Subject: Air-driven stop pin on a carriage

Hello,

We supply positioning units to builders of panel-working machines, who fit them behind the work table. We need a pneumatic stop pin on a guided carriage. Their drive moves the carriage across the machine. The pin then comes out, and panels are pushed against it or it pushes them. We expect to order 300 a year and aim to pay about 650 euros each.

The pin needs 45 mm of stroke at 300 mm/s and must push with 530 N on 6 bar. Panels hit it from either side with up to 380 N, centred about 10 mm from its end, and it must still draw in while one leans on it. Drawn in, it may stand no more than 10 mm in front of the carriage. Its end gets battered, so it must be replaceable with the unit on the machine. We need a 24 V signal when the pin is out.

The unit must stay within 290 mm along the pin, 170 mm across and 100 mm high, without the outgoing lines, and weigh no more than 3.6 kg. Air can reach 10 bar, and we test at 15. There is dust and there are chips at the front, so keep the air fittings at the rear.

The machine gives you:
- two size 20 profile rails (ISO 12090-1), 82 mm between centres
- a magnetic tape, 10 mm wide, 1 mm thick, 5 mm poles, on the rails' seat, centred 44 mm behind the front rail; the unit must read it
- a drive lug with one M6 screw, 87 mm behind the rear rail's centre and 30 mm above the rails' seat
- 6 mm air hoses from a throttled valve, and a cable chain to one side, whose end takes two M3 screws 8 mm apart.

We understand that you mill, turn, grind, weld and cut sheet in house, and have regular suppliers for castings, forgings, extrusions, mouldings, printed parts, gears, springs, heat treatment and plating.

Regards,
Purchasing

## Design

All positions along the pin are x, measured rearward from the front face of the front cap's square flange.

**What the panel does to the pin**

1. **The side load governs, not the push.** The 380 N acts at x = -88.5 with the pin out. The drive lug holds the carriage at x = 147, so the guides see a couple of 380 N x 0.2355 m = 89 N m. The 530 N push acts 54 mm above the ball rows. Over 82 mm between rails that is 530 x 54 / 82 = 350 N, up on one rail and down on the other.

2. **One guide block per rail.** Both blocks roll freely along the rails, so each takes half the couple, 45 N m, in its own ball rows. The pin also lies 36 mm above the lug and 22 mm beside the blocks' middle, which adds up to 7 N m of pitch and 6 N m of yaw per block. Size 20 blocks are typically rated near 200 N m; the chosen make must confirm this. Two blocks per rail would turn the couple into plain forces, but add 0.6 kg. That makes 3.8 kg against the 3.6 allowed.

**A cylinder whose rod is the pin**

3. **No separate pin guide.** A standard 40 mm profile cylinder is 150 mm long at this stroke. With a guide of two 30 mm bushes, 47 mm between centres, in front (77 mm) and 70 mm of pin, that makes 297 mm, over the 290 limit. A compact cylinder would fit, but still needs a second housing and a coupling, which the price does not favour. So the piston rod is the pin.

4. **Bore 40 mm.** A 32 mm bore gives 804 mm² x 0.6 MPa = 483 N, too little. 40 mm gives 754 N out, so the 530 N push uses 70 per cent. Inward, less the 20 mm rod, it gives 565 N.

5. **A long nose holds the bush.** A 30 mm PTFE-lined bush centred at x = -3 and a guide ring on the piston at x = 44 carry the rod.
   - Guide ring: 380 x 85.5 / 47.2 = 688 N.
   - Bush: 380 + 688 = 1,068 N, or 1.8 MPa over 20 x 30 mm.
   - Rod: at most 32.5 N m on 782 mm³, 42 MPa.
   - Its 12 mm stem, if it took the bending alone: 12.5 N m on 168 mm³, 74 MPa.

6. **Drawing in under load.** Friction is 107 N in the bush (0.1), 103 N at the guide ring (0.15), 152 N between panel and tip (0.4) and about 50 N in the seals. That is 412 N of the 565 available.

7. **A separate hardened tip.** One M8 screw holds it from the front, and a 12 mm pilot takes the side load. The rod is chromed C45 bar, left round over its full length for the seal and wiper.

**Getting air to the front without a fitting there**

8. **The barrel carries it.** An elbow on top of the front cap would reach 106 mm against the 100 allowed, and the brief wants none at the front anyway. The extruded barrel has four corner lobes for the cap screws, and one of them doubles as the air duct. A hollow steel screw in the rear cap lets the air in. A slanted 2.5 mm hole leads from the lobe into the front chamber.

9. **The corner port is in the screw's head.** The cap has only 0.75 mm of wall beside its 10.5 mm screw recess, too little to hold a port. The steel head leaves 1.5 mm round an M7 thread. At 300 mm/s the air passes the 2.5 mm hole at 942 x 0.3 / 4.9 = 58 m/s, far below the speed of sound.

10. **Elastic buffers, no air cushions.** The moving 0.40 kg brings only 0.02 J at 300 mm/s. Six pads on each buffer leave 6 x 5 x 1 = 30 mm² open, so air reaches the whole piston face at the start.

**Holding it square to the rails**

11. **A 10 mm steel plate.** Aluminium of equal stiffness would be 14 mm thick and lift the pin by 4 mm. Steel takes the pressed pins and short M5 and M6 threads without inserts, and the mass limit allows it. Two pins locate the ground side of each block. Two dowels locate the cylinder, the rear one in a slot that takes up length errors.

12. **The cylinder is screwed on from below.** It needs no feet outside its 52 mm caps, which saves width. It covers some block screws, so these are sunk and tightened first.

13. **A separate drive tab.** A tongue in one with the plate would need a blank 40 mm longer, mostly milled away. The tab is 6 mm steel: 380 N x 31 mm on 400 mm³ is 29 MPa at the plate's edge. A backing bar lies against its front edge.

**Reading the tape and leading the lines away**

14. A bar under the plate holds the read head between the rails, 1 mm over the tape, with 1 mm of setting either way. A ring magnet in the piston works a reed switch in a barrel slot when the pin is out. A second slot stays free.

15. Both hoses and both cables pass through one lined clip and behind a sheet bracket, which has the two chain holes. The switch lead's spare length is coiled and tied.

**Making 300 a year**

A die-casting tool for the caps, at an assumed 20,000 euros, would add 67 euros to each of the first year's units, a tenth of the price. So only the barrel profile and the buffers get tools.

- Barrel, 6063-T6: extruded, sawn, drilled, bore honed, anodised. A year uses only 27 m, so one pressing lasts for years.
- Caps, 6061-T6: turned from bar, then milled square and drilled.
- Piston and piston back, 6061-T6: turned.
- Rod: only the ends of the chromed bar are turned.
- Tip, 42CrMo4: turned, hardened, ground, chromed.
- Air screw, 42CrMo4: turned, key socket broached, zinc plated.
- Buffers, TPU: injection moulded, shaped for a straight pull.
- Plate, C45: milled, ground, blackened.
- Drive tab and hose bracket, S235: laser cut; the bracket has one bend.
- Backing bar and head bar, S235: sawn from flat bar.
- Bought: guide blocks, read head, switch, bush, seals, magnet, elbows, clip, pins and screws.

**Assembly and service**

1. Press the bush into the front cap from inside; fit seal, wiper and buffer.
2. Stack piston, magnet, guide ring and piston back on the rod, and tighten the nut.
3. Fit clocking pins, switch and front cap to the barrel. Push the piston in from the rear, so its seal never crosses the air hole.
4. Fit the rear cap with both caps' feet on a surface plate, then elbows and tip. Test at 15 bar.
5. Press the pins into the plate, then screw on the blocks against their pins.
6. Add head bar, bracket, backing bar and tab; screw on the cylinder from below.
7. Fit read head, plug, hoses and clip.
8. On the machine, align the second rail by running the carriage along the first.

**Check against the brief**

- Stroke: met, 45 mm between buffers.
- Push: met without side load, 530 N of 754 N at 6 bar. With 380 N across the pin, friction leaves about 342 N. The buyer must say whether both can act at once; if so, the bore must grow.
- Speed: 300 mm/s to be tested with the customer's valve.
- Side load: met statically in rod and bush, with 74 MPa against a yield of about 300, and 1.8 MPa against about 140 for such bushes. Fatigue at the stem's sharp shoulder, under the nut's preload, is still to be worked out; block rating to be confirmed.
- Drawing in under load: 412 of 565 N on assumed friction, to be tested. With rough panels or less air, the pin may stick until it is unloaded, which the brief does not allow. If the test shows this, the cylinder needs a larger bore.
- Pin drawn in: met, 4 mm in front of the plate, with 10 allowed.
- Replaceable end: met, with a 6 mm key from the front. The rod has no flats and can spin, so it also needs a soft split clamp.
- Pin-out signal: met, by a switch for 10-30 V. There is none for "in" unless a second switch is added.
- Size: met, 255 x 154 x 91 mm of 290 x 170 x 100, with the coiled lead and elbows.
- Mass: met by estimate, 3.2 kg of 3.6.
- 10 bar, tested at 15: the caps' 1,885 N is 471 N per screw, against at least 4 kN of preload. Tightness to be tested. The elbows are rated for 10 bar, so their maker must clear the 15.
- Fittings at the rear: met.
- Dust: a wiper guards the rod; life to be tested.
- Rails, tape, lug, hoses and chain: met. The blocks are 82 mm apart, the head is 44 mm behind the front rail, and the tab's hole is 87 mm behind the rear one, its top 30 mm above the seat. The elbows take 6 mm hose, and the chain holes are 8 mm apart.
- Price: not costed; to be worked out against the 650 euros before release. Turned caps, the shared air lobe and plain buffers serve it.

Weak spots I accept:
- Play in bush and guide ring lets the tip move about 0.13 mm either way before anything bends.
- The sealing washer on the air lobe's front screw presses on the cap with 5,000 N / 28.3 mm² = 177 MPa, against a yield of about 240.
- The rear cylinder screws also hold the drive tab, so removing the tab loosens the cylinder.

design.py (build123d, millimetres) builds the pieces and their assembly, and ends with product, the parts list, where each made piece names the folder of its shop programs. Its other words: bodies: what moves as one, the first standing still; joins: how the copies of a body hold; joints: a tree, each at 0 in the pose drawn; stops: copies that meet at the end of a range; cables: drawn only; order: each copy with the way it comes from, and how far; show: about six seconds of the product at work; stands: false if it is held, hung or bolted down; mounted: what a wall, door or bench holds; part_of: the larger machine; in_place: wound, tied or threaded where it sits; yearly: how many are made in a year; spec: the ratings, loads, sizes and flows of such a product; drives: what moves each axis; tools: tool points with their payload. Part 1 of 2:

FILE: design.py
"""Pneumatic stop pin on a guided carriage: a 40 x 45 air cylinder, two ball guide blocks and a magnetic read head."""
import math

from build123d import *


# Screws (ISO 4762: head diameter, head height, key), their pitches and clearance holes, and washers (ISO 7089; M6: ISO 7092)
SOCKET = {3: (5.5, 3, 2.5), 5: (8.5, 5, 4), 6: (10, 6, 5), 8: (13, 8, 6)}
PITCH = {3: 0.5, 5: 0.8, 6: 1, 8: 1.25, 10: 1.5}
CLEAR = {3: 3.4, 5: 5.5, 6: 6.6, 8: 9}
WASHER = {3: (3.2, 7, 0.5), 6: (6.4, 11, 1.6), 10: (10.5, 20, 2)}
EDGE, LEAD_IN = 0.3, 0.5
DRILL_POINT = 140
QUARTERS = ((1, 1), (1, -1), (-1, -1), (-1, 1))

# Guide blocks for a size 20 profile rail (ISO 12090-1, narrow): 44 wide, four M5 on 32 x 36
BLOCK_W, BLOCK_L, BLOCK_H, BLOCK_STEEL_L = 44, 77, 25.4, 51
BLOCK_HOLES, BLOCK_THREAD = (32, 36), 7
BLOCK_XS, BLOCK_Y = (-22, 60), 22
BLOCK_Z = 2.6  # the read head hangs this much lower, down to its tape
DATUM_H, DATUM_STEP = 7.4, 0.3
RACE = [(10.8, 0), (10.8, 2.2), (9.3, 4.3), (9.3, 10.2), (10.8, 12.3), (10.8, 17.2)]  # half of the body's channel
CHANNEL = [(10.3, 0), (10.3, 1.4), (7.3, 4.6), (7.3, 9.9), (10.2, 12.8), (10.2, 15.8), (9.4, 16.6)]
BALL_D, BALL_COUNT, BALL_ROWS, BALL_LOADED, BALL_RETURN = 3.2, 36, (4.3, 10.2), 9.7, 16.5
SCRAPER_T, END_H, END_SCREW, END_SCREW_WELL, END_SCREW_SUNK, END_THREAD = 0.6, 24.6, (16.3, 18), 8.4, 2, 4.4
END_L = (BLOCK_L - BLOCK_STEEL_L) / 2 - SCRAPER_T
EAR = [(0, 4.8), (3.5, 4.8), (6, 15.5), (0, 15.5)]
LUBE_AT, LUBE_EAR_W, LUBE_COLLAR, LUBE_PORT, LUBE_PITCH, LUBE_KEY = (5.7, 21.6), 4, 3.2, 2.5, 0.45, 1.3
LUBE_L, FOLD_R = SCRAPER_T + 1, 0.8

# Carriage plate
PLATE_X, PLATE_Y, PLATE_T, PLATE_R = (-50, 116), (-26, 56), 10, 4
PLATE_Z = BLOCK_Z + BLOCK_H
PLATE_TOP = PLATE_Z + PLATE_T
M5_BORE, M5_BORE_DEPTH = 10, 5.8
DOWEL_D, DOWEL_L, DOWEL_DRILL, DOWEL_SLOT, DOWEL_PLAY = 5, 12, 4.8, 7, 0.05  # m6 in blind H7 holes, so they cannot drop out
DATUM_PIN_D, DATUM_PIN_L, DATUM_PIN_IN, DATUM_PIN_DRILL, DATUM_PIN_SPAN = 4, 10, 6, 3.8, 46  # two under the plate for each block's ground side
PIN_TIGHT = 0.02  # datum and clocking pins are pressed into holes reamed this much under size

# Cylinder
BORE, STROKE, ROD_D = 40, 45, 20
CAP, CAP_T, BARREL_L = 52, 15, 87
AXIS_Z = PLATE_TOP + CAP / 2
REAR_X = CAP_T + BARREL_L
CAP_SCREWS, CAP_BORE, CAP_BORE_DEPTH = 40, 10.5, 6.5
CORNERS = [(i * CAP_SCREWS / 2, j * CAP_SCREWS / 2) for i, j in QUARTERS]
AIR_CORNER = CORNERS[3]  # this lobe carries the air to the front chamber, with an O-ring at each end
AIR_WASHER, AIR_LIP = (8, 10, 1), (6.7, 1.3)  # bonded seal under both screws of that lobe: its steel ring bears the head, its lip seals
AIR_HOLE, AIR_WEB = 6.4, 0.2  # these two holes are ISO 273 fine, and a rubber web centres each seal on its screw, so the lip lies on metal all round
# A pin in each end of the barrel clocks the cap; it lies off the lobe's centre line, so a reversed barrel misses the screws
CLOCK_AT, CLOCK_D, CLOCK_L, CLOCK_IN, CLOCK_DEPTH, CLOCK_DRILL, CLOCK_PLAY = (17.5, -15), 2.5, 8, 5, 4, 2.3, 0.04
NOSE_D, NOSE_L, NOSE_EDGE, NOSE_BLEND = 40, 29, 1, 2
FOOT_Y, FRONT_FOOT_THREAD, REAR_FOOT_THREAD, DOWEL_DEPTH = 10, 10, 14, 7
TAP_RUN = 3  # pitches drilled beyond a blind thread

# Barrel profile, with two standard T-slots for a drop-in cylinder switch
TUBE_D, LOBE_R, LOBE_NECK, LOBE_FILLET = 45.6, 5.5, 9.6, 1
LOBE_HOLE, LOBE_THREAD = 4.4, 14  # extruded small, and drilled true to the bore at each end
SLOT_AT, SLOT_W, SLOT_MOUTH, SLOT_RIB = 9.7, 6.4, 5.3, 1.4
SLOT_FLOOR, SLOT_LIP, SLOT_TOP, RIB_R = 21.1, 24.1, 25.4, 0.4
BORE_LEAD, BORE_LEAD_ANGLE = 0.9, 30  # lead-in for the seals
FEED_D, FEED_AT, FEED_ANGLE = 2.5, 8.6, 45  # from the bore into the air lobe

# Inside of the caps
SPIGOT_D, FRONT_SPIGOT, REAR_SPIGOT = BORE - 0.06, 10, 6
NECK_D, NECK_FROM = 37.5, 6
CAP_RING, CAP_GROOVE_D, CAP_GROOVE_W, CAP_GROOVE_AT = (36, 2), 36.8, 2.7, 1.6
BUFFER_D, BUFFER_HOLE, BUFFER_T, BUFFER_SEAT, BUFFER_GRIP, BUFFER_LIP = 34, 26, 3, 2, 0.2, 0.4
BUFFER_TOP_D, BUFFER_LEAD, BUFFER_DRAFT, BUFFER_NOTCHES, BUFFER_NOTCH_W = 33, 0.3, 2, 6, 5
BUFFER_ROOT_D, BUFFER_ROOT_HOLE = BUFFER_D + BUFFER_GRIP, BUFFER_HOLE + 2 * BUFFER_T * math.tan(math.radians(BUFFER_DRAFT))
MOUTH_D, MOUTH_L, WIPER_D, WIPER_W, LAND_D = 23, 1.5, 26, 4, 20.6
BUSH_D, BUSH_L, BUSH_FROM, BUSH_WAY, BUSH_TIGHT = 23, 30, -18, 23.4, 0.03
BUSH_BORE, BUSH_LINER = 20.05, 0.3  # ISO 3547: the bore as it stands once pressed into its H7 seat, with no sizing
SEAL_D, SEAL_W = 28, 5.5
NUT_ROOM_D, NUT_ROOM = 22, 10
PORT_D, PORT_PITCH, PORT_THREAD = 7, 1, 7.5  # M7 face-sealed port (ISO 16030): 6 of full thread, and the lead of a bottoming tap
PORT_DRILL, PORT_CORE = PORT_D - PORT_PITCH, PORT_THREAD + 1.5 * PORT_PITCH
AIR_SEAT, AIR_PROUD = 11.5, 0.6
AIR_RING, AIR_RING_SEAT_D, AIR_RING_SEAT = (6.5, 1), 8.6, 0.8
AIR_HEAD_D, AIR_HEAD_H, AIR_SCREW_L, AIR_THREAD, AIR_BORE = 10, AIR_SEAT + AIR_PROUD, 16, 13.5, 2.5
AIR_KEY, AIR_KEY_PLAY, AIR_KEY_DEPTH, AIR_KEY_PILOT, AIR_TIP, AIR_EDGE = 4, 0.06, 2.2, 2.5, 0.6, 0.1

# Rod and tip
ROD_L, ROD_PLAY, ROD_EDGE = 104, 0.03, 0.8  # ground and hard-chromed piston rod bar, 20 f7 over the chrome
TIP_L, TIP_BORE, TIP_BORE_DEPTH, TIP_R = 21, 14, 8.3, 0.5
PILOT_D, PILOT_L, PILOT_PLAY, ROD_THREAD = 12, 3, 0.03, 20
STEM_D, STEM_SEAT, STEM_L, STEM_RELIEF_D, STEM_RELIEF = 12, 17.5, 33.5, 7.7, 3

# Piston
PISTON_X = CAP_T + FRONT_SPIGOT + BUFFER_T - BUFFER_SEAT
MAGNET_D, MAGNET_HOLE, MAGNET_L, RING_PLAY = 38, 28, 4, 0.2
PISTON_D, PISTON_L, HUB_D, HUB_L = 39.4, 10, MAGNET_HOLE - RING_PLAY, MAGNET_L + RING_PLAY
PISTON_GROOVE_D, PISTON_GROOVE_W, PISTON_GROOVE_AT = 31, 4, 3
STEM_RING, STEM_RING_SEAT_D, STEM_RING_SEAT = (12, 1.5), 16, 1.2
BACK_L = BARREL_L - FRONT_SPIGOT - REAR_SPIGOT - 2 * (BUFFER_T - BUFFER_SEAT) - STROKE - PISTON_L - HUB_L
BACK_WEB, BACK_ROOM_D, WEAR_SEAT_D, WEAR_W, WEAR_PLAY = 4, 24, 36, 8, 0.06

# Push-in elbows for 6 mm hose, M7 parallel with an O-ring under the hexagon
HOSE_D, ELBOW_HEX, ELBOW_HEX_H, ELBOW_THREAD, ELBOW_BORE = 6, 12, 6, 5, 4
ELBOW_D, ELBOW_AT, ELBOW_LEG, ELBOW_GRIP, ELBOW_SPIGOT = 10, 11.2, 19.5, 12, (6, 2.5)
ELBOW_RING, ELBOW_GROOVE, ELBOW_GROOVE_DEPTH = (7, 1), (6.4, 9), 0.8
ELBOW_DROOP = (8, 25)  # the second elbow stands on the axis

# Switch, its short lead, and the cable that goes on to the host
SWITCH_X, SWITCH_L, SWITCH_W, SWITCH_SCREW_AT, SWITCH_LAMP_AT, LEAD_D, CORD_D = 27.5, 32.5, 5, 3.5, 22.7, 3, 4
SWITCH_H, SWITCH_LIFT, SWITCH_BOOT, SWITCH_SCREW_L, LAMP = SLOT_TOP - SLOT_FLOOR, 0.2, 3, 4, (2.8, 2.8, 1)
CLAMP_D, CLAMP_W, CLAMP_T = 6.1, 4.6, 2

# M8 plug and socket, three pins (IEC 61076-2-104), and the holder that the plug snaps into
PLUG_D, PLUG_L, PLUG_TAIL, PLUG_THREAD, PLUG_WELL, SOCKET_L, SOCKET_NUT = 9.6, 26, 9, 6.5, 5.6, 32, 10
HOLDER_SCREW, HOLDER_L, HOLDER_FOOT, HOLDER_WALL, HOLDER_MOUTH, SUNK_HEAD = (88, 50.5), 10, 3, 1, 8.6, (6.72, 1.86)
PLUG_PINS, PIN_D, PIN_L = [(-1.7, -0.5), (1.7, -0.5), (0, 1.7)], 1, 4.5

# Drive tab and backing bar under the rear of the plate
UNDER_T, UNDER_W = 6, 12
TAB_END, TAB_W, TAB_Y, TAB_HOLE_X, TAB_R, TAB_SCREW_Y = 156, 20, 18.5, 147, 1.5, 48
BAR_X, BAR_SCREW_YS = PLATE_X[1] - 1.5 * UNDER_W, (-18, 48)

# Hose bracket
HOSE_X, HOSE_Y, HOSE_H, HOSE_T, HOSE_R, HOSE_CUT = -29, (23, 116), 30, 2.5, 2.5, 18
HOSE_FOOT, HOSE_SCREW_X, HOSE_SCREW_YS, HOSE_NOTCH_D = 21, -16, (30, 49), 11  # the notch leaves a block screw free
CHAIN_HOLE_D, CHAIN_HOLE_YS, CHAIN_HOLE_Z = 3.5, (102, 110), 15.5

# Read head (40 x 25 x 10, two M3 at 17) and its bar
HEAD_L, HEAD_H, HEAD_T, HEAD_Y, HEAD_BULGE = 40, 25, 10, 62.5, 3
HEAD_SCREW_YS, HEAD_ROWS, HEAD_SET = (66, 83), (14.5, 20.5), 2
HEAD_NOTCH_D, HEAD_NOTCH_AT, HEAD_CABLE_Z, HEAD_CABLE_D = 3.2, (1.3, 4.3), 19.5, 5
BOOT_D, BOOT_R, BOOT_SEAT = 5.5, 5, 5
HEAD_BAR_W, HEAD_BAR_H, HEAD_BAR_Y, HEAD_BAR_SCREW_YS, HEAD_BAR_THREAD = 12, 20, (24, 92), (34, 49), 9
HEAD_BAR_X = BLOCK_XS[0] + BLOCK_W / 2 + DATUM_PIN_D + 1 + HEAD_BAR_W / 2
HEAD_X = HEAD_BAR_X + HEAD_BAR_W / 2
HEAD_POCKET, HEAD_WALL, HEAD_SKIN = (30, 9.5), 3, 0.5  # the potted board's room, over the sensing face
SLEEVE_L, SLEEVE_WALL = 22, 1

# Clip that grips both hoses and both cables, which squeeze its 12 mm liner open
RUN_Y, CLIP_SCREW, CLIP_D, CLIP_LINER, CLIP_T, CLIP_W, CLIP_END = 45, (22, 32), 13, 1.2, 0.8, 12, 5.5

# Holes of the plate
CAP_XS = (CAP_T / 2, REAR_X + CAP_T / 2)
BLOCK_SCREWS = [(x + i * BLOCK_HOLES[0] / 2, BLOCK_Y + j * BLOCK_HOLES[1] / 2) for x in BLOCK_XS for i in (-1, 1) for j in (-1, 1)]
DATUM_PINS = [(x + (BLOCK_W + DATUM_PIN_D) / 2, BLOCK_Y + j * DATUM_PIN_SPAN / 2) for x in BLOCK_XS for j in (-1, 1)]
HEAD_BAR_SCREWS = [(HEAD_BAR_X, y) for y in HEAD_BAR_SCREW_YS]
FOOT_SCREWS = [(x, j * FOOT_Y) for x in CAP_XS for j in (-1, 1)]
DOWELS = [(x, 0) for x in CAP_XS]
HOSE_SCREWS = [(HOSE_SCREW_X, y) for y in HOSE_SCREW_YS]
HOSE_NOTCH = BLOCK_SCREWS[3]
M5_TAPS = [*HOSE_SCREWS, CLIP_SCREW]
UNDER_SCREWS = [(BAR_X, y) for y in BAR_SCREW_YS] + [(CAP_XS[1], TAB_SCREW_Y)]
TAB_HOLES = [*FOOT_SCREWS[2:], UNDER_SCREWS[2], (TAB_HOLE_X, TAB_Y)]

ON_BASE = (Align.CENTER, Align.CENTER, Align.MIN)
HANGING = (Align.CENTER, Align.CENTER, Align.MAX)
CUT = Mode.SUBTRACT


def section(points):
    """Half section through the z axis, from (radius, z) corners."""
    with BuildSketch(Plane.XZ) as half:
        Polygon(*points, align=None)
    return half.sketch


def band(inner, outer, z0, z1):
    """Half section of a ring or groove between two diameters."""
    return section([(inner / 2, z0), (outer / 2, z0), (outer / 2, z1), (inner / 2, z1)])


def rim(part, d, z):
    """The circular edges of diameter d round the z axis at height z."""
    return [e for e in part.edges().filter_by(GeomType.CIRCLE) if abs(e.radius - d / 2) < 1e-3 and (e.arc_center - Vector(0, 0, z)).length < 1e-3]


def point_of(d):
    """Height of a drill's point."""
    return d / 2 / math.tan(math.radians(DRILL_POINT / 2))


def blind_hole(d, depth, thread=None, thread_depth=0):
    """A drilled hole from z = 0 downward, its upper part tapped or reamed to the diameter `thread`."""
    mouth = [(thread / 2, 0), (thread / 2, -thread_depth), (d / 2, -thread_depth)] if thread else [(d / 2, 0)]
    with BuildPart() as hole:
        revolve(section([(0, 0), *mouth, (d / 2, -depth), (0, -depth - point_of(d))]), Axis.Z)
    return hole.part


def tapped(m, depth):
    return blind_hole(m - PITCH[m], depth + TAP_RUN * PITCH[m], m, depth)


def reamed(drill, d, depth):
    return blind_hole(drill, depth + 1, d, depth)


def buffer_seat(face, inward):
    """Half section of the dovetailed recess that holds a buffer, from the face at that z."""
    lip, floor = BUFFER_D / 2 - BUFFER_LIP, face + inward * BUFFER_SEAT
    return section([(0, face), (lip + EDGE, face), (lip, face + inward * EDGE), (BUFFER_D / 2, floor), (0, floor)])


def both_sides(half):
    """A symmetric outline from its right half."""
    return half + [(-x, y) for x, y in reversed(half)]


def underside(z):
    """The face of a cap that stands on the plate, at z along the cylinder."""
    return Plane((0, -CAP / 2, z), x_dir=(1, 0, 0), z_dir=(0, -1, 0))


# ---------------------------------------------------------------- made pieces
def barrel_profile():
    across = CAP_SCREWS + 2 * LOBE_R
    with BuildSketch() as profile:
        for angle in (45, -45):
            Rectangle(2 * across, LOBE_NECK, rotation=angle)
        RectangleRounded(across, across, LOBE_R, mode=Mode.INTERSECT)
        fillet([v for v in profile.vertices() if LOBE_NECK < min(abs(v.X), abs(v.Y)) < CAP_SCREWS / 2 - 0.1], LOBE_FILLET)
        Circle(TUBE_D / 2)
        fillet([v for v in profile.vertices() if abs(math.hypot(v.X, v.Y) - TUBE_D / 2) < 1e-3 and abs(v.Y) > 1 and v.X > -TUBE_D / 3], LOBE_FILLET)
        with Locations(*[(-SLOT_TOP, j * SLOT_AT) for j in (-1, 1)]):
            Rectangle(SLOT_TOP - BORE / 3, SLOT_W + 2 * SLOT_RIB, align=(Align.MIN, Align.CENTER))
            Rectangle(SLOT_TOP - SLOT_FLOOR, SLOT_MOUTH, align=(Align.MIN, Align.CENTER), mode=CUT)
        with Locations(*[(-SLOT_LIP, j * SLOT_AT) for j in (-1, 1)]):
            Rectangle(SLOT_LIP - SLOT_FLOOR, SLOT_W, align=(Align.MIN, Align.CENTER), mode=CUT)
        fillet([v for v in profile.vertices() if abs(v.X + SLOT_TOP) < 1e-3], RIB_R)
    return profile.sketch


def feed_hole():
    """Mouth, direction and length of the slanted hole that joins the bore to the air lobe."""
    out, slant = Vector(*AIR_CORNER).normalized(), math.radians(FEED_ANGLE)
    way = out * math.sin(slant) + Vector(0, 0, math.cos(slant))
    return out * BORE / 2 + Vector(0, 0, FEED_AT), way, (math.hypot(*AIR_CORNER) - BORE / 2) / math.sin(slant)


def make_barrel():
    mouth, way, length = feed_hole()
    flare = BORE / 2 + BORE_LEAD * math.tan(math.radians(BORE_LEAD_ANGLE))
    with BuildPart() as barrel:
        extrude(barrel_profile(), BARREL_L)
        revolve(section([(0, 0), (flare, 0), (BORE / 2, BORE_LEAD), (BORE / 2, BARREL_L - BORE_LEAD), (flare, BARREL_L), (0, BARREL_L)]), Axis.Z, mode=CUT)
        with Locations(*CORNERS):
            Hole(LOBE_HOLE / 2)
        with Locations(*[Plane((x, y, z), z_dir=(0, 0, out)) for x, y in CORNERS for z, out in ((0, -1), (BARREL_L, 1))]):
            CounterBoreHole((6 - PITCH[6]) / 2, 6 / 2, LOBE_THREAD, LOBE_THREAD + TAP_RUN * PITCH[6])
        with Locations(*[Plane((*CLOCK_AT, z), z_dir=(0, 0, out)) for z, out in ((0, -1), (BARREL_L, 1))]):
            add(reamed(CLOCK_DRILL, CLOCK_D - PIN_TIGHT, CLOCK_IN), mode=CUT)
        with Locations(Plane(mouth - way * FEED_D, z_dir=way)):
            Cylinder(FEED_D / 2, length + FEED_D, align=ON_BASE, mode=CUT)
    return barrel.part


FRONT_END = CAP_T + FRONT_SPIGOT
WIPER_FROM = -NOSE_L + MOUTH_L
SEAL_FROM = BUSH_FROM + BUSH_L


def make_front_cap():
    with BuildPart() as cap:
        with BuildSketch():
            flange = Rectangle(CAP, CAP)
            chamfer(flange.vertices(), EDGE)
        extrude(amount=CAP_T)
        chamfer(cap.edges().group_by(Axis.Z)[0], EDGE)
        Cylinder(NOSE_D / 2, NOSE_L, align=HANGING)
        chamfer(rim(cap, NOSE_D, -NOSE_L), NOSE_EDGE)
        fillet(rim(cap, NOSE_D, 0), NOSE_BLEND)
        with Locations((0, 0, CAP_T)):
            Cylinder(SPIGOT_D / 2, NECK_FROM, align=ON_BASE)
            Cylinder(NECK_D / 2, FRONT_SPIGOT, align=ON_BASE)
        chamfer(rim(cap, SPIGOT_D, CAP_T + NECK_FROM) + rim(cap, NECK_D, FRONT_END), LEAD_IN)
        revolve(band(CAP_GROOVE_D, BORE, CAP_T + CAP_GROOVE_AT, CAP_T + CAP_GROOVE_AT + CAP_GROOVE_W), Axis.Z, mode=CUT)
        # from the nose inward: mouth, wiper, land, bush, rod seal, buffer
        for d, z0, z1 in ((MOUTH_D, -NOSE_L, WIPER_FROM), (WIPER_D, WIPER_FROM, WIPER_FROM + WIPER_W), (LAND_D, -NOSE_L, FRONT_END),
                          (BUSH_D, BUSH_FROM, SEAL_FROM), (SEAL_D, SEAL_FROM, SEAL_FROM + SEAL_W), (BUSH_WAY, SEAL_FROM, FRONT_END)):
            revolve(band(0, d, z0, z1), Axis.Z, mode=CUT)
        revolve(buffer_seat(FRONT_END, -1), Axis.Z, mode=CUT)
        chamfer(rim(cap, BUSH_WAY, FRONT_END - BUFFER_SEAT), LEAD_IN)
        chamfer(rim(cap, MOUTH_D, -NOSE_L), EDGE)
        with Locations(*[Plane((x, y, 0), z_dir=(0, 0, -1)) for x, y in CORNERS[:3]]):
            CounterBoreHole(CLEAR[6] / 2, CAP_BORE / 2, CAP_BORE_DEPTH, CAP_T)
        with Locations(Plane((*AIR_CORNER, 0), z_dir=(0, 0, -1))):
            CounterBoreHole(AIR_HOLE / 2, CAP_BORE / 2, CAP_BORE_DEPTH + AIR_WASHER[2], CAP_T)
        with Locations((*AIR_CORNER, CAP_T)):
            Cylinder(AIR_RING_SEAT_D / 2, AIR_RING_SEAT, align=HANGING, mode=CUT)
        with Locations((*CLOCK_AT, CAP_T)):
            add(reamed(CLOCK_DRILL, CLOCK_D + CLOCK_PLAY, CLOCK_DEPTH), mode=CUT)
        with Locations(underside(CAP_T / 2)):
            add(reamed(DOWEL_DRILL, DOWEL_D, DOWEL_DEPTH), mode=CUT)
            with GridLocations(2 * FOOT_Y, 0, 2, 1):
                add(tapped(6, FRONT_FOOT_THREAD), mode=CUT)
    return cap.part


def make_rear_cap():
    with BuildPart() as cap:
        with BuildSketch():
            flange = Rectangle(CAP, CAP)
            chamfer(flange.vertices(), EDGE)
        extrude(amount=CAP_T)
        chamfer(cap.edges().group_by(Axis.Z)[-1], EDGE)
        Cylinder(SPIGOT_D / 2, REAR_SPIGOT, align=HANGING)
        revolve(band(CAP_GROOVE_D, BORE, -CAP_GROOVE_AT - CAP_GROOVE_W, -CAP_GROOVE_AT), Axis.Z, mode=CUT)
        revolve(buffer_seat(-REAR_SPIGOT, 1), Axis.Z, mode=CUT)
        with Locations((0, 0, -REAR_SPIGOT)):
            Cylinder(NUT_ROOM_D / 2, NUT_ROOM, align=ON_BASE, mode=CUT)
        chamfer(rim(cap, SPIGOT_D, -REAR_SPIGOT), LEAD_IN)
        with Locations(*[(x, y, CAP_T) for x, y in CORNERS[:3]]):
            CounterBoreHole(CLEAR[6] / 2, CAP_BORE / 2, CAP_BORE_DEPTH, CAP_T)
        # the middle port feeds the rear chamber; the front chamber's port is in the air screw, whose head fills the fourth corner
        with Locations((0, 0, CAP_T)):
            CounterBoreHole(PORT_DRILL / 2, PORT_D / 2, PORT_THREAD, CAP_T)
        with Locations((*AIR_CORNER, CAP_T)):
            CounterBoreHole(AIR_HOLE / 2, CAP_BORE / 2, AIR_SEAT + AIR_WASHER[2], CAP_T)
        with Locations(AIR_CORNER):
            Cylinder(AIR_RING_SEAT_D / 2, AIR_RING_SEAT, align=ON_BASE, mode=CUT)
        with Locations(Plane((*CLOCK_AT, 0), z_dir=(0, 0, -1))):
            add(reamed(CLOCK_DRILL, CLOCK_D + CLOCK_PLAY, CLOCK_DEPTH), mode=CUT)
        with Locations(underside(CAP_T / 2)):
            with GridLocations(2 * FOOT_Y, 0, 2, 1):
                add(tapped(6, REAR_FOOT_THREAD), mode=CUT)
        with BuildSketch(underside(CAP_T / 2)):
            SlotOverall(DOWEL_SLOT, DOWEL_D + DOWEL_PLAY, rotation=90)
        extrude(amount=-DOWEL_DEPTH, mode=CUT)
    return cap.part


def make_air_screw():
    """Hollow M6 cap screw with the corner port in its steel head and a key socket under that: it holds the cap and passes the air."""
    with BuildPart() as screw:
        Cylinder(AIR_HEAD_D / 2, AIR_HEAD_H, align=ON_BASE)
        Cylinder(6 / 2, AIR_SCREW_L, align=HANGING)
        chamfer(rim(screw, 6, -AIR_SCREW_L), AIR_TIP)
        chamfer(rim(screw, AIR_HEAD_D, AIR_HEAD_H), AIR_EDGE)
        Hole(AIR_BORE / 2)
        with Locations((0, 0, AIR_HEAD_H)):
            CounterBoreHole(PORT_DRILL / 2, PORT_D / 2, PORT_THREAD, PORT_CORE)
            add(blind_hole(AIR_KEY, PORT_CORE + AIR_KEY_PILOT), mode=CUT)
        with BuildSketch(Plane.XY.offset(AIR_HEAD_H - PORT_CORE)):
            RegularPolygon((AIR_KEY + AIR_KEY_PLAY) / 2, 6, major_radius=False)
        extrude(amount=-AIR_KEY_DEPTH, mode=CUT)
    return screw.part


def make_rod():
    d, seat = ROD_D - ROD_PLAY, STEM_D - PILOT_PLAY
    with BuildPart() as rod:
        Cylinder(d / 2, ROD_L, align=HANGING)
        Cylinder(seat / 2, STEM_SEAT, align=ON_BASE)
        Cylinder(10 / 2, STEM_L, align=ON_BASE)
        revolve(band(STEM_RELIEF_D, STEM_D, STEM_SEAT, STEM_SEAT + STEM_RELIEF), Axis.Z, mode=CUT)
        chamfer(rim(rod, d, -ROD_L), ROD_EDGE)
        chamfer(rim(rod, d, 0), EDGE)
        chamfer(rim(rod, seat, STEM_SEAT), LEAD_IN)
        chamfer(rim(rod, 10, STEM_L), 1)
        with Locations(Plane((0, 0, -ROD_L), z_dir=(0, 0, -1))):
            add(tapped(8, ROD_THREAD), mode=CUT)
            Hole(PILOT_D / 2, PILOT_L + LEAD_IN)
        chamfer(rim(rod, PILOT_D, -ROD_L), LEAD_IN)
    return rod.part


def make_tip():
    d, pilot = ROD_D - PILOT_PLAY, PILOT_D - PILOT_PLAY
    with BuildPart() as tip:
        Cylinder(d / 2, TIP_L, align=HANGING)
        Cylinder(pilot / 2, PILOT_L, align=ON_BASE)
        with Locations(Plane((0, 0, -TIP_L), z_dir=(0, 0, -1))):
            CounterBoreHole(CLEAR[8] / 2, TIP_BORE / 2, TIP_BORE_DEPTH)
        chamfer(rim(tip, d, 0) + rim(tip, d, -TIP_L) + rim(tip, pilot, PILOT_L), LEAD_IN)
        chamfer(rim(tip, TIP_BORE, -TIP_L), EDGE)
        fillet(rim(tip, TIP_BORE, TIP_BORE_DEPTH - TIP_L) + rim(tip, pilot, 0), TIP_R)
    return tip.part


def make_piston():
    with BuildPart() as piston:
        Cylinder(PISTON_D / 2, PISTON_L, align=ON_BASE)
        Cylinder(HUB_D / 2, PISTON_L + HUB_L, align=ON_BASE)
        Hole(STEM_D / 2)
        revolve(band(0, STEM_RING_SEAT_D, 0, STEM_RING_SEAT), Axis.Z, mode=CUT)
        revolve(band(PISTON_GROOVE_D, BORE, PISTON_GROOVE_AT, PISTON_GROOVE_AT + PISTON_GROOVE_W), Axis.Z, mode=CUT)
        chamfer(rim(piston, PISTON_D, 0) + rim(piston, PISTON_D, PISTON_L) + rim(piston, HUB_D, PISTON_L + HUB_L), LEAD_IN)
        chamfer(rim(piston, STEM_D, STEM_RING_SEAT), EDGE)
    return piston.part


def make_piston_back():
    with BuildPart() as back:
        Cylinder(PISTON_D / 2, BACK_L, align=ON_BASE)
        revolve(band(WEAR_SEAT_D, BORE, 0, WEAR_W), Axis.Z, mode=CUT)
        with Locations((0, 0, BACK_L)):
            CounterBoreHole(STEM_D / 2, BACK_ROOM_D / 2, BACK_L - BACK_WEB)
        chamfer(rim(back, WEAR_SEAT_D, 0) + rim(back, PISTON_D, BACK_L), LEAD_IN)
        chamfer(rim(back, STEM_D, 0) + rim(back, BACK_ROOM_D, BACK_L), EDGE)
    return back.part


def make_buffer():
    """Polyurethane of 90 Shore A, dovetailed like its seat. The piston lands on six pads, and the air passes between them."""
    root, hole = BUFFER_ROOT_D / 2, BUFFER_HOLE / 2
    with BuildPart() as buffer:
        revolve(section([(BUFFER_ROOT_HOLE / 2, 0), (root - BUFFER_LEAD, 0), (root, BUFFER_LEAD), (BUFFER_TOP_D / 2, BUFFER_T), (hole, BUFFER_T)]), Axis.Z)
        with BuildSketch(Plane.XY.offset(BUFFER_T)):
            with PolarLocations((hole + root) / 2, BUFFER_NOTCHES, start_angle=180 / BUFFER_NOTCHES):
                Rectangle(root - hole + 2, BUFFER_NOTCH_W)
        extrude(amount=BUFFER_SEAT - BUFFER_T, taper=BUFFER_DRAFT, mode=CUT)
    return buffer.part


def make_plate():
    with BuildPart() as plate:
        with BuildSketch() as outline:
            with Locations((PLATE_X[0], PLATE_Y[0])):
                Rectangle(PLATE_X[1] - PLATE_X[0], PLATE_Y[1] - PLATE_Y[0], align=Align.MIN)
            fillet(outline.vertices().group_by(Axis.X)[0], PLATE_R)
        extrude(amount=PLATE_T)
        chamfer(plate.edges().group_by(Axis.Z)[-1], LEAD_IN)
        with Locations((0, 0, PLATE_T)):
            with Locations(*BLOCK_SCREWS, *HEAD_BAR_SCREWS):
                CounterBoreHole(CLEAR[5] / 2, M5_BORE / 2, M5_BORE_DEPTH)
            with Locations(*DOWELS):
                add(reamed(DOWEL_DRILL, DOWEL_D, DOWEL_L / 2), mode=CUT)
            for spots, d in ((FOOT_SCREWS, CLEAR[6]), ([HOLDER_SCREW], 3), (M5_TAPS, 5), (UNDER_SCREWS, 6)):
                with Locations(*spots):
                    Hole(d / 2)
        with Locations(*[Plane((x, y, 0), z_dir=(0, 0, -1)) for x, y in DATUM_PINS]):
            add(reamed(DATUM_PIN_DRILL, DATUM_PIN_D - PIN_TIGHT, DATUM_PIN_IN), mode=CUT)
    return plate.part


def tab_outline():
    x0, x1 = PLATE_X[1] - UNDER_W, PLATE_X[1]
    with BuildSketch() as outline:
        with Locations((x0, PLATE_Y[0])):
            Rectangle(UNDER_W, PLATE_Y[1] - PLATE_Y[0], align=Align.MIN)
        with Locations((x1, TAB_Y)):
            Rectangle(TAB_END - x1, TAB_W, align=(Align.MIN, Align.CENTER))
        fillet([v for v in outline.vertices() if PLATE_Y[0] + 1 < v.Y < PLATE_Y[1] - 1], TAB_R)
    return outline.sketch


def make_drive_tab():
    """The host's cross drive takes hold of the carriage by the hole in this tab."""
    with BuildPart() as tab:
        extrude(tab_outline(), UNDER_T)
        with Locations(*TAB_HOLES):
            Hole(CLEAR[6] / 2)
    return tab.part


def make_backing_bar():
    with BuildPart() as bar:
        with Locations((0, PLATE_Y[0])):
            Box(UNDER_W, PLATE_Y[1] - PLATE_Y[0], UNDER_T, align=(Align.CENTER, Align.MIN, Align.MIN))
        with Locations(*[(0, y) for y in BAR_SCREW_YS]):
            Hole(CLEAR[6] / 2)
    return bar.part


def make_hose_bracket():
    with BuildPart() as bracket:
        with BuildSketch(Plane.XZ.offset(-HOSE_Y[0])) as angle:
            Polygon((0, 0), (HOSE_FOOT, 0), (HOSE_FOOT, HOSE_T), (HOSE_T, HOSE_T), (HOSE_T, HOSE_H), (0, HOSE_H), align=None)
            fillet(angle.vertices().sort_by_distance((HOSE_T, HOSE_T, 0))[0], HOSE_R)
            fillet(angle.vertices().sort_by_distance((0, 0, 0))[0], HOSE_R + HOSE_T)
        extrude(amount=HOSE_Y[0] - HOSE_Y[1])
        with BuildSketch(Plane.YZ):
            Polygon((HOSE_Y[0], HOSE_H - HOSE_CUT), (HOSE_Y[0] + HOSE_CUT, HOSE_H), (HOSE_Y[0], HOSE_H), align=None)
            with Locations(*[(y, CHAIN_HOLE_Z) for y in CHAIN_HOLE_YS]):
                Circle(CHAIN_HOLE_D / 2)
        extrude(amount=HOSE_T, mode=CUT)
        with Locations(*[(x - HOSE_X, y) for x, y in HOSE_SCREWS]):
            Hole(CLEAR[5] / 2)
        with Locations((HOSE_NOTCH[0] - HOSE_X, HOSE_NOTCH[1])):
            Hole(HOSE_NOTCH_D / 2)
    return bracket.part


def make_head_bar():
    with BuildPart() as bar:
        with Locations((0, HEAD_BAR_Y[0])):
            Box(HEAD_BAR_W, HEAD_BAR_Y[1] - HEAD_BAR_Y[0], HEAD_BAR_H, align=(Align.CENTER, Align.MIN, Align.MAX))
        chamfer(bar.edges().group_by(Axis.X)[0], LEAD_IN)
        with Locations(*[(0, y) for y in HEAD_BAR_SCREW_YS]):
            add(tapped(5, HEAD_BAR_THREAD), mode=CUT)
        with Locations(*[Plane((0, y, z - PLATE_Z), z_dir=(1, 0, 0)) for y in HEAD_SCREW_YS for z in HEAD_ROWS]):
            Hole(3 / 2)
    return bar.part


# ---------------------------------------------------------------- bought parts
def make_screw(m, length):
    head_d, head_h, key = SOCKET[m]
    with BuildPart() as screw:
        Cylinder(head_d / 2, head_h, align=ON_BASE)
        Cylinder(m / 2, length, align=HANGING)
        chamfer(rim(screw, head_d, head_h), m / 12)
        chamfer(rim(screw, m, -length), min(0.12 * m, 0.6))
        with BuildSketch(Plane.XY.offset(head_h)):
            RegularPolygon(key / 2, 6, major_radius=False)
        extrude(amount=-0.55 * head_h, mode=CUT)
    return screw.part


def make_sunk_screw(m, length):
    head_d, head_h = SUNK_HEAD
    with BuildPart() as screw:
        revolve(section([(0, 0), (head_d / 2, 0), (m / 2, -head_h), (m / 2, -length), (0, -length)]), Axis.Z)
        chamfer(rim(screw, m, -length), EDGE)
        with BuildSketch():
            RegularPolygon(2 / 2, 6, major_radius=False)
        extrude(amount=-1.3, mode=CUT)
    return screw.part


def make_ring(bore, outside, width):
    with BuildPart() as ring:
        Cylinder(outside / 2, width, align=ON_BASE)
        Hole(bore / 2)
    return ring.part


def make_o_ring(bore, cord):
    with BuildPart() as ring:
        Torus((bore + cord) / 2, cord / 2)
    return ring.part


def make_piston_nut():
    with BuildPart() as nut:
        with BuildSketch():
            RegularPolygon(16 / 2, 6, major_radius=False)
        extrude(amount=8.4)
        revolve(section([(0, 0), (8, 0), (9.3, 1), (9.3, 7.4), (8, 8.4), (0, 8.4)]), Axis.Z, mode=Mode.INTERSECT)
        revolve(section([(0, 8.4), (7.5, 8.4), (7.5, 10.3), (6.4, 11.4), (0, 11.4)]), Axis.Z)
        Hole(10 / 2)
    return nut.part


def make_dowel(d, length):
    with BuildPart() as dowel:
        Cylinder(d / 2, length, align=ON_BASE)
        chamfer(dowel.edges().filter_by(GeomType.CIRCLE), d / 10)
    return dowel.part


def make_bush():
    """The steel back of the rod's bush."""
    with BuildPart() as bush:
        Cylinder((BUSH_D + BUSH_TIGHT) / 2, BUSH_L, align=ON_BASE)
        Hole(BUSH_BORE / 2 + BUSH_LINER)
        chamfer(rim(bush, BUSH_D + BUSH_TIGHT, 0), LEAD_IN)
    return bush.part


def make_bush_liner():
    """Porous bronze, filled and faced with PTFE, which runs without grease."""
    with BuildPart() as liner:
        Cylinder(BUSH_BORE / 2 + BUSH_LINER, BUSH_L, align=ON_BASE)
        Hole(BUSH_BORE / 2)
        chamfer(rim(liner, BUSH_BORE, 0) + rim(liner, BUSH_BORE, BUSH_L), BUSH_LINER - 0.1)
    return liner.part


def make_washer_lip():
    """Rubber inside of a bonded seal: its lip is drawn as moulded, its centring web as it lies on the screw."""
    (inner, high), (outer, _, t) = AIR_LIP, AIR_WASHER
    with BuildPart() as lip:
        revolve(section([(inner / 2, (t - high) / 2), (outer / 2, 0.1), (outer / 2, t - 0.1), (inner / 2, (t + high) / 2)]), Axis.Z)
        revolve(band(6, inner, (t - AIR_WEB) / 2, (t + AIR_WEB) / 2), Axis.Z)
    return lip.part


def make_wiper():
    """Its lip points out of the nose, and is drawn as it stands before the rod opens it."""
    r, outer = ROD_D / 2, WIPER_D / 2 + 0.2
    with BuildPart() as wiper:
        revolve(section([(outer, 0), (outer, WIPER_W), (r + 0.5, WIPER_W), (r + 0.5, 1), (r - 0.3, -0.8), (r + 0.6, -1.2), (r + 1.3, 0)]), Axis.Z)
    return wiper.part


def make_rod_seal():
    """U-cup that opens toward the piston, its lips drawn as moulded."""
    r, outer, w = ROD_D / 2, SEAL_D / 2, SEAL_W - 0.5
    with BuildPart() as seal:
        revolve(section([(r + 0.2, 0), (outer - 0.1, 0), (outer + 0.3, w - 0.6), (outer - 0.7, w), (outer - 1.6, 2.2), (r + 1.6, 2.2), (r + 0.7, w), (r - 0.35, w - 0.6)]), Axis.Z)
    return seal.part


def make_piston_seal():
    """Double-acting waisted seal, drawn as moulded."""
    inner, outer, w = PISTON_GROOVE_D / 2 - 0.2, BORE / 2 + 0.35, PISTON_GROOVE_W / 2 - 0.2
    half = [(inner, 1), (inner + 0.6, w), (inner + 1.6, w), (inner + 2.4, 1.2), (outer - 1.8, w), (outer - 0.8, w), (outer, 0.8)]
    with BuildPart() as seal:
        revolve(section(half + [(r, -z) for r, z in reversed(half)]), Axis.Z)
    return seal.part


def make_wear_ring():
    with BuildPart() as ring:
        add(make_ring(WEAR_SEAT_D, BORE - WEAR_PLAY, WEAR_W - RING_PLAY))
        with Locations(Pos(0, BORE / 2, WEAR_W / 2) * Rot(0, 30, 0)):
            Box(1.5, WEAR_W, 2 * WEAR_W, mode=CUT)
    return ring.part


def make_elbow_stud():
    top = ELBOW_HEX_H
    with BuildPart() as stud:
        with BuildSketch():
            RegularPolygon(ELBOW_HEX / 2, 6, major_radius=False)
        extrude(amount=ELBOW_HEX_H)
        r = ELBOW_HEX / 2
        revolve(section([(0, 0), (r, 0), (r + 1, 0.6), (r + 1, top - 0.6), (r, top), (0, top)]), Axis.Z, mode=Mode.INTERSECT)
        Cylinder(PORT_D / 2, ELBOW_THREAD, align=HANGING)
        revolve(band(*ELBOW_GROOVE, 0, ELBOW_GROOVE_DEPTH), Axis.Z, mode=CUT)
        revolve(band(0, ELBOW_SPIGOT[0], top, top + ELBOW_SPIGOT[1]), Axis.Z)
        Hole(ELBOW_BORE / 2)
    return stud.part


def make_elbow_body():
    """It swivels on the stud; the hose goes in along -x, through the release collar."""
    leg, base = Plane.YZ.shift_origin((0, 0, ELBOW_AT)), ELBOW_HEX_H
    with BuildPart() as body:
        with Locations((0, 0, base)):
            Cylinder(ELBOW_D / 2 - 0.2, ELBOW_AT - base + ELBOW_D / 2 - 0.2, align=ON_BASE)
        fillet(body.edges().sort_by(Axis.Z)[-1], 3)
        for d, length in ((ELBOW_D - 1.4, ELBOW_LEG - 2.5), (ELBOW_D - 2.6, ELBOW_LEG)):
            with Locations(leg):
                Cylinder(d / 2, length, align=ON_BASE)
        for start, length in ((ELBOW_LEG - ELBOW_GRIP, ELBOW_GRIP - 2.5), (ELBOW_LEG - 1.2, 1.2)):
            with Locations(leg.offset(start)):
                Cylinder(ELBOW_D / 2, length, align=ON_BASE)
        with Locations(leg.offset(ELBOW_LEG)):
            CounterBoreHole(ELBOW_BORE / 2 - 0.2, HOSE_D / 2, ELBOW_GRIP, ELBOW_LEG)
        with Locations((0, 0, ELBOW_AT + ELBOW_BORE / 2)):
            Cylinder(ELBOW_BORE / 2, ELBOW_AT, align=HANGING, mode=CUT)
        revolve(band(0, ELBOW_SPIGOT[0], base, base + ELBOW_SPIGOT[1]), Axis.Z, mode=CUT)
    return body.part


def make_switch():
    """It lies along x, over the floor of the slot at z = 0, and is narrower than the slot's mouth."""
    with BuildPart() as switch:
        with Locations((0, 0, SWITCH_H)):
            Box(SWITCH_L, SWITCH_W, SWITCH_H - SWITCH_LIFT, align=(Align.MIN, Align.CENTER, Align.MAX))
        with Locations(Plane((SWITCH_L, 0, SWITCH_H / 2), z_dir=(1, 0, 0))):
            Cone(SWITCH_H / 2 - 0.25, LEAD_D / 2 + 0.1, SWITCH_BOOT, align=ON_BASE)
        with Locations((SWITCH_SCREW_AT, 0, SLOT_LIP - SLOT_FLOOR)):
            Cylinder(CLAMP_D / 2 + 0.1, CLAMP_T, align=HANGING, mode=CUT)
            Hole(WASHER[3][0] / 2)
        with Locations((SWITCH_LAMP_AT, 0, SWITCH_H)):
            Box(*LAMP, align=HANGING, mode=CUT)
    return switch.part


def make_switch_clamp():
    """The screw turns it a quarter, under the slot's lips, and then jacks it against them; turned back, it lets the switch lift out."""
    with BuildPart() as clamp:
        Cylinder(CLAMP_D / 2, CLAMP_T, align=HANGING)
        Box(CLAMP_W, CLAMP_D + 1, CLAMP_T, align=HANGING, mode=Mode.INTERSECT)
        Hole(3 / 2)
    return clamp.part


def make_switch_screw():
    with BuildPart() as screw:
        Cylinder(3 / 2, SWITCH_SCREW_L, align=HANGING)
        chamfer(rim(screw, 3, -SWITCH_SCREW_L), LEAD_IN)
        with BuildSketch():
            RegularPolygon(1.5 / 2, 6, major_radius=False)
        extrude(amount=-2, mode=CUT)
    return screw.part


def make_switch_lamp():
    with BuildPart() as lamp:
        Box(*LAMP, align=HANGING)
    return lamp.part


def make_plug():
    """Its thread points to +z from the shoulder at z = 0."""
    with BuildPart() as plug:
        revolve(section([(0, PLUG_THREAD), (8 / 2, PLUG_THREAD), (8 / 2, 0), (PLUG_D / 2, 0), (PLUG_D / 2, PLUG_TAIL - PLUG_L), (LEAD_D / 2 + 1, -PLUG_L), (0, -PLUG_L)]), Axis.Z)
        Cylinder(PLUG_WELL / 2, PLUG_THREAD, align=ON_BASE, mode=CUT)
        with Locations(*PLUG_PINS):
            Cylinder(PIN_D / 2, PIN_L, align=ON_BASE)
        revolve(band(0, LEAD_D, -PLUG_L, PLUG_TAIL - PLUG_L), Axis.Z, mode=CUT)
    return plug.part


def make_socket():
    """Its mouth is at z = 0; the coupling nut is drawn as one with the body."""
    with BuildPart() as socket:
        revolve(section([(0, 0), (PLUG_D / 2, 0), (PLUG_D / 2, SOCKET_L - PLUG_TAIL), (CORD_D / 2 + 1, SOCKET_L), (0, SOCKET_L)]), Axis.Z)
        revolve(band(PLUG_WELL - 0.2, 8, 0, PLUG_THREAD + 1), Axis.Z, mode=CUT)
        revolve(band(PLUG_D - 1, PLUG_D + 1, SOCKET_NUT, SOCKET_NUT + 1), Axis.Z, mode=CUT)
        with Locations(*PLUG_PINS):
            Cylinder(PIN_D / 2, PIN_L + 1, align=ON_BASE, mode=CUT)
        revolve(band(0, CORD_D, SOCKET_L - PLUG_TAIL, SOCKET_L), Axis.Z, mode=CUT)
    return socket.part


def make_plug_holder():
    """Its screw is at the origin, and its jaws lie along x."""
    r, axis = PLUG_D / 2, HOLDER_FOOT + PLUG_D / 2
    with BuildPart() as holder:
        with BuildSketch(Plane.YZ):
            Rectangle(PLUG_D, HOLDER_FOOT + r / 2, align=(Align.CENTER, Align.MIN))
            with Locations((0, axis)):
                Circle(r + HOLDER_WALL)
                Circle(r, mode=CUT)
            Polygon(*both_sides([(HOLDER_MOUTH / 2, axis), (HOLDER_MOUTH / 2, axis + r / 2), (r + HOLDER_WALL, axis + r + HOLDER_WALL)]), align=None, mode=CUT)
        extrude(amount=HOLDER_L / 2, both=True)
        with Locations((0, 0, HOLDER_FOOT - LEAD_IN)):
            CounterSinkHole(WASHER[3][0] / 2, SUNK_HEAD[0] / 2, counter_sink_angle=90)
    return holder.part


def make_read_head():
    """x is its thickness, y its length, and z = 0 the face that reads the tape."""
    with BuildPart() as head:
        with BuildSketch(Plane.YZ):
            Polygon((0, 0), (HEAD_L, 0), (HEAD_L, 9), (HEAD_L + HEAD_BULGE, 12.5), (HEAD_L + HEAD_BULGE, HEAD_H), (0, HEAD_H), align=None)
            with Locations(*[(y, HEAD_NOTCH_AT[1]) for y in (HEAD_NOTCH_AT[0], HEAD_L - HEAD_NOTCH_AT[0])]):
                Circle(HEAD_NOTCH_D / 2, mode=CUT)
            with Locations(*[(y - HEAD_Y, HEAD_ROWS[0]) for y in HEAD_SCREW_YS]):
                SlotCenterToCenter(HEAD_SET, WASHER[3][0], rotation=90, mode=CUT)
        extrude(amount=HEAD_T)
        with Locations((HEAD_T, HEAD_L / 2, HEAD_SKIN)):
            Box(HEAD_T - HEAD_WALL, *HEAD_POCKET, align=(Align.MAX, Align.CENTER, Align.MIN), mode=CUT)
        with Locations(Plane((HEAD_T / 2, HEAD_L + HEAD_BULGE, HEAD_CABLE_Z), z_dir=(0, 1, 0))):
            Hole(BOOT_D / 2, BOOT_SEAT)
    return head.part


def make_head_board():
    """Magnetoresistive sensor at the lower edge, interpolator and line driver above it."""
    with BuildPart() as board:
        Box(1, *HEAD_POCKET, align=(Align.MIN, Align.CENTER, Align.MIN))
        for y, z, w, h in ((0, 0, 8, 2.5), (-8, 3, 6, 6), (7, 4, 5, 4)):
            with Locations((1, y, z)):
                Box(1.2, w, h, align=(Align.MIN, Align.CENTER, Align.MIN))
    return board.part


def make_head_potting():
    with BuildPart() as potting:
        Box(HEAD_T - HEAD_WALL, *HEAD_POCKET, align=(Align.MIN, Align.CENTER, Align.MIN))
        add(make_head_board(), mode=CUT)
    return potting.part


def make_head_boot():
    """It leaves the head along +y and turns the cable upward."""
    with BuildPart() as boot:
        with BuildLine(Plane.YZ):
            Line((-BOOT_SEAT, 0), (0, 0))
            CenterArc((0, BOOT_R), BOOT_R, -90, 90)
            Line((BOOT_R, BOOT_R), (BOOT_R, 2 * BOOT_R))
        with BuildSketch(Plane.XZ.offset(BOOT_SEAT)):
            Circle(BOOT_D / 2)
        sweep()
    return boot.part


def make_tie():
    """Drawn tight round three strands of the lead, its head toward +y."""
    length, width = 3 * LEAD_D + 0.6, LEAD_D + 0.4
    with BuildPart() as tie:
        with BuildSketch():
            RectangleRounded(length + 1.8, width + 1.8, width / 2 + 0.8)
            RectangleRounded(length, width, width / 2 - 0.1, mode=CUT)
        extrude(amount=1.25, both=True)
        with Locations((0, width / 2 + 0.3)):
            Box(4, 3.2, 4, align=(Align.CENTER, Align.MIN, Align.CENTER))
            with Locations((0, 1.8)):
                Box(4.5, 0.9, 2.5, align=(Align.MAX, Align.CENTER, Align.CENTER))
    return tie.part

def make_clip():
    """Its screw is at the origin, and its loop lies along x; the band's two ends are drawn as one."""
    reach, r = RUN_Y - CLIP_SCREW[1], CLIP_D / 2 + CLIP_LINER
    with BuildPart() as clip:
        with BuildSketch(Plane.YZ):
            with Locations((-CLIP_END, 0)):
                Rectangle(CLIP_END + reach, 2 * CLIP_T, align=Align.MIN)
            with Locations((reach, CLIP_T + r)):
                Circle(r + CLIP_T)
                Circle(r, mode=CUT)
        extrude(amount=CLIP_W / 2, both=True)
        Hole(CLEAR[5] / 2)
    return clip.part


def ball_track():
    """Centre line of a ball circuit: loaded row, turn, return bore, turn."""
    with BuildSketch() as track:
        SlotCenterToCenter(BLOCK_STEEL_L, BALL_RETURN - BALL_LOADED, rotation=90)
    return track.sketch.wire()


CIRCUITS = [(i * (BALL_LOADED + BALL_RETURN) / 2, 0, z) for i in (-1, 1) for z in BALL_ROWS]


def folds(part, x, y):
    """The upright edges at both corners (-x, y) and (x, y)."""
    return [e for e in part.edges().filter_by(Axis.Z) if math.hypot(abs(e.center().X) - x, e.center().Y - y) < 1e-3]


def make_block_body():
    side, step = BLOCK_W / 2, BLOCK_H - DATUM_H
    with BuildPart() as body:
        with BuildSketch(Plane.XZ):
            Polygon(*both_sides([(side - DATUM_STEP - 0.8, 0), (side - DATUM_STEP, 0.8), (side - DATUM_STEP, step), (side, step), (side, BLOCK_H)]), align=None)
            Polygon(*both_sides(RACE), align=None, mode=CUT)
            with Locations(*[(i * x, z) for i in (-1, 1) for x in (BALL_LOADED, BALL_RETURN) for z in BALL_ROWS]):
                Circle(BALL_D / 2 + 0.02, mode=CUT)
        extrude(amount=BLOCK_STEEL_L / 2, both=True)
        with Locations((0, 0, BLOCK_H)):
            with GridLocations(*BLOCK_HOLES, 2, 2):
                add(blind_hole(5 - PITCH[5], BLOCK_THREAD + 1.5, 5, BLOCK_THREAD), mode=CUT)
        with Locations(*[Plane((i * END_SCREW[0], j * BLOCK_STEEL_L / 2, END_SCREW[1]), z_dir=(0, j, 0)) for i, j in QUARTERS]):
            Hole(3 / 2, END_THREAD)
    return body.part


def make_ball_chain():
    """One circuit of balls, with the chain that spaces them."""
    track = ball_track()
    with BuildPart() as chain:
        with BuildSketch():
            SlotCenterToCenter(BLOCK_STEEL_L, BALL_RETURN - BALL_LOADED + 1, rotation=90)
            SlotCenterToCenter(BLOCK_STEEL_L, BALL_RETURN - BALL_LOADED - 1, rotation=90, mode=CUT)
        extrude(amount=0.3, both=True)
        with Locations(*[track @ ((k + 0.5) / BALL_COUNT) for k in range(BALL_COUNT)]):
            Sphere(BALL_D / 2)
    return chain.part


def make_return_cap():
    """It stands on the body's end, y = 0, and turns the balls round; its lip wipes the rail."""
    side = BLOCK_W / 2 - SCRAPER_T
    with BuildPart() as cap:
        with BuildSketch(Plane.XZ):
            Polygon(*both_sides([(side - 1, 0), (side, 1), (side, END_H)]), align=None)
            Polygon(*both_sides([(x - 0.3, max(z - 0.3, 0)) for x, z in CHANNEL]), align=None, mode=CUT)
        extrude(amount=END_L)
        fillet(folds(cap, side, -END_L), FOLD_R)
        with Locations(*CIRCUITS):
            Torus((BALL_RETURN - BALL_LOADED) / 2, BALL_D / 2 + 0.05, mode=CUT)
        with Locations(*[Plane((i * END_SCREW[0], -END_L, END_SCREW[1]), z_dir=(0, -1, 0)) for i in (-1, 1)]):
            CounterBoreHole(WASHER[3][0] / 2, (END_SCREW_WELL - 1.6) / 2, END_SCREW_SUNK)
        with Locations(*[Plane((i * side, LUBE_AT[0] - END_L, LUBE_AT[1]), z_dir=(i, 0, 0)) for i in (-1, 1)]):
            Hole(LUBE_COLLAR / 2, 1.2)
    return cap.part


def make_scraper():
    """Bright end plate, y = 0 on the return cap, with an ear and a lubrication lug folded down each side."""
    side = BLOCK_W / 2
    with BuildPart() as scraper:
        with BuildSketch(Plane.XZ):
            Polygon(*both_sides([(17, CHANNEL[1][1]), (19.8, EAR[0][1]), (side, EAR[0][1]), (side, END_H)]), align=None)
            Polygon(*both_sides(CHANNEL), align=None, mode=CUT)
            with Locations(*[(i * END_SCREW[0], END_SCREW[1]) for i in (-1, 1)]):
                Circle(END_SCREW_WELL / 2, mode=CUT)
            with Locations(*[(i * side, EAR[2][1]) for i in (-1, 1)]):
                Rectangle(2 * (side - END_SCREW[0]), LUBE_AT[1] - LUBE_EAR_W / 2 - EAR[2][1], align=(Align.CENTER, Align.MIN), mode=CUT)
        extrude(amount=SCRAPER_T)
        with BuildSketch(Plane.YZ.offset(side), Plane.YZ.offset(SCRAPER_T - side)) as ears:
            Polygon(*EAR, align=None)
            fillet(ears.vertices().filter_by_position(Axis.X, 1, END_L), 1.5)
            with Locations((1.6, 8.3)):
                Rectangle(1.3, 4, mode=CUT)
            with Locations((0, LUBE_AT[1])):
                Rectangle(LUBE_AT[0], LUBE_EAR_W, align=(Align.MIN, Align.CENTER))
            with Locations(LUBE_AT):
                Circle(LUBE_EAR_W / 2 + 0.3)
        extrude(amount=-SCRAPER_T)
        fillet(folds(scraper, side - SCRAPER_T, 0), FOLD_R)
        fillet(folds(scraper, side, -SCRAPER_T), FOLD_R + SCRAPER_T)
        with Locations(*[Plane((i * side, *LUBE_AT), z_dir=(i, 0, 0)) for i in (-1, 1)]):
            Cylinder(LUBE_COLLAR / 2, LUBE_L, align=HANGING)
            Hole(LUBE_PORT / 2, LUBE_L)
    return scraper.part


def make_lube_plug():
    """Grub screw that closes a block's side grease port."""
    with BuildPart() as plug:
        Cylinder(LUBE_PORT / 2, LUBE_L, align=HANGING)
        chamfer(rim(plug, LUBE_PORT, 0), EDGE)
        with BuildSketch():
            RegularPolygon(LUBE_KEY / 2, 6, major_radius=False)
        extrude(amount=-1, mode=CUT)
    return plug.part


# ---------------------------------------------------------------- places
def on_axis(x, y=0, z=0):
    """On or beside the cylinder's axis: the piece's z runs to the rear and its y up."""
    return Plane((x, y, AXIS_Z + z), x_dir=(0, 1, 0), z_dir=(1, 0, 0)).location


def facing(at, way):
    return Plane(at, z_dir=way).location


FLIP = Rot(180, 0, 0)
BACK_X = PISTON_X + PISTON_L + HUB_L
TIP_X = PISTON_X - ROD_L - TIP_L
UNDER_Z = PLATE_Z - UNDER_T
BLOCKS = [Pos(x, BLOCK_Y, BLOCK_Z) for x in BLOCK_XS]
BLOCK_ENDS = [block * Rot(0, 0, turn) * Pos(0, -BLOCK_STEEL_L / 2, 0) for block in BLOCKS for turn in (0, 180)]
PORTS = [on_axis(REAR_X + CAP_T + AIR_PROUD, *AIR_CORNER), on_axis(REAR_X + CAP_T)]
AIR_WASHERS = [on_axis(x, *AIR_CORNER) for x in (CAP_BORE_DEPTH, REAR_X + CAP_T - AIR_SEAT - AIR_WASHER[2])]
ELBOWS = [port * Rot(0, 0, -droop) for port, droop in zip(PORTS, ELBOW_DROOP)]
SWITCH = Pos(SWITCH_X, -SLOT_FLOOR, AXIS_Z - SLOT_AT) * Rot(90, 0, 0)
HEAD = Pos(HEAD_X, HEAD_Y, 0)
BOOT = HEAD * Pos(HEAD_T / 2, HEAD_L + HEAD_BULGE, HEAD_CABLE_Z)
BOOT_END = (BOOT * Pos(0, BOOT_R, 2 * BOOT_R)).position

# Hoses and leads: round the rear cap, forward along the far side of the barrel, through the clip, then out behind the bracket
RUN_Z, CLIP_XS = PLATE_TOP + CLIP_T + CLIP_LINER + CLIP_D / 2, (CLIP_SCREW[0] + CLIP_W / 2, CLIP_SCREW[0] - CLIP_W / 2)
UPPER_HOSE, LOWER_HOSE, UPPER_CABLE, LOWER_CABLE = (-1.8, 3), (-1.8, -3), (3.6, 1.7), (3.3, -3)  # places in the clip
PAST_PLUG = (92, 41)
PLUG = facing((HOLDER_SCREW[0] - 8, HOLDER_SCREW[1], PLATE_TOP + HOLDER_FOOT + PLUG_D / 2), (-1, 0, 0))
COIL_AT, COIL_SIZE, COIL_SHRINK, COIL_DRIFT = (94, -35.2, 61.6), (13.6, 11.8), (1.4, 0.75), (2.95, -0.4)
COIL_FROM, COIL_TO, COIL_STEP = -40, 780, 41
SLEEVES = [facing((144.5, 2, 69.5), (-0.15, 0.87, -0.47)), facing(BOOT_END, (0, 0, 1))]
HEAD_BEND, HEAD_RISE, HEAD_WAY = 18, 11.5, Vector(0.6, -0.8, 0)


def run(place, *before):
    """Forward through the clip, and level with it from any (x, y) before."""
    return [((x, y, RUN_Z + place[1]), (-1, 0, 0)) for x, y in (*before, *[(x, RUN_Y + place[0]) for x in CLIP_XS])]


def through(place, *distances):
    """Points on the z axis of a place, with its direction."""
    return [((place * Pos(0, 0, d)).position, place.z_axis.direction) for d in distances]


def from_elbow(elbow):
    return through(elbow * Pos(0, 0, ELBOW_AT) * Rot(0, 90, 0), ELBOW_LEG - ELBOW_GRIP, ELBOW_LEG)


def coil_point(degrees):
    """The spare length of the switch's lead: two turns, wound inward from the bottom."""
    a, turns = math.radians(degrees), degrees / 360
    wide, high = (size - shrink * turns for size, shrink in zip(COIL_SIZE, COIL_SHRINK))
    return Vector(COIL_AT) + (wide * math.sin(a), COIL_DRIFT[0] * turns, COIL_DRIFT[1] * turns - high * math.cos(a))


def coil(degrees):
    return coil_point(degrees), coil_point(degrees + 1) - coil_point(degrees - 1)


def coil_tie(degrees):
    """Round the strand at that angle and its two neighbours, its head outward."""
    middle, along = coil(degrees)
    across = (coil_point(degrees + 360) - coil_point(degrees - 360)).cross(along).normalized()
    outward = across if across.dot(middle - Vector(COIL_AT)) > 0 else -across
    return Plane(middle, x_dir=outward.cross(along), z_dir=along).location
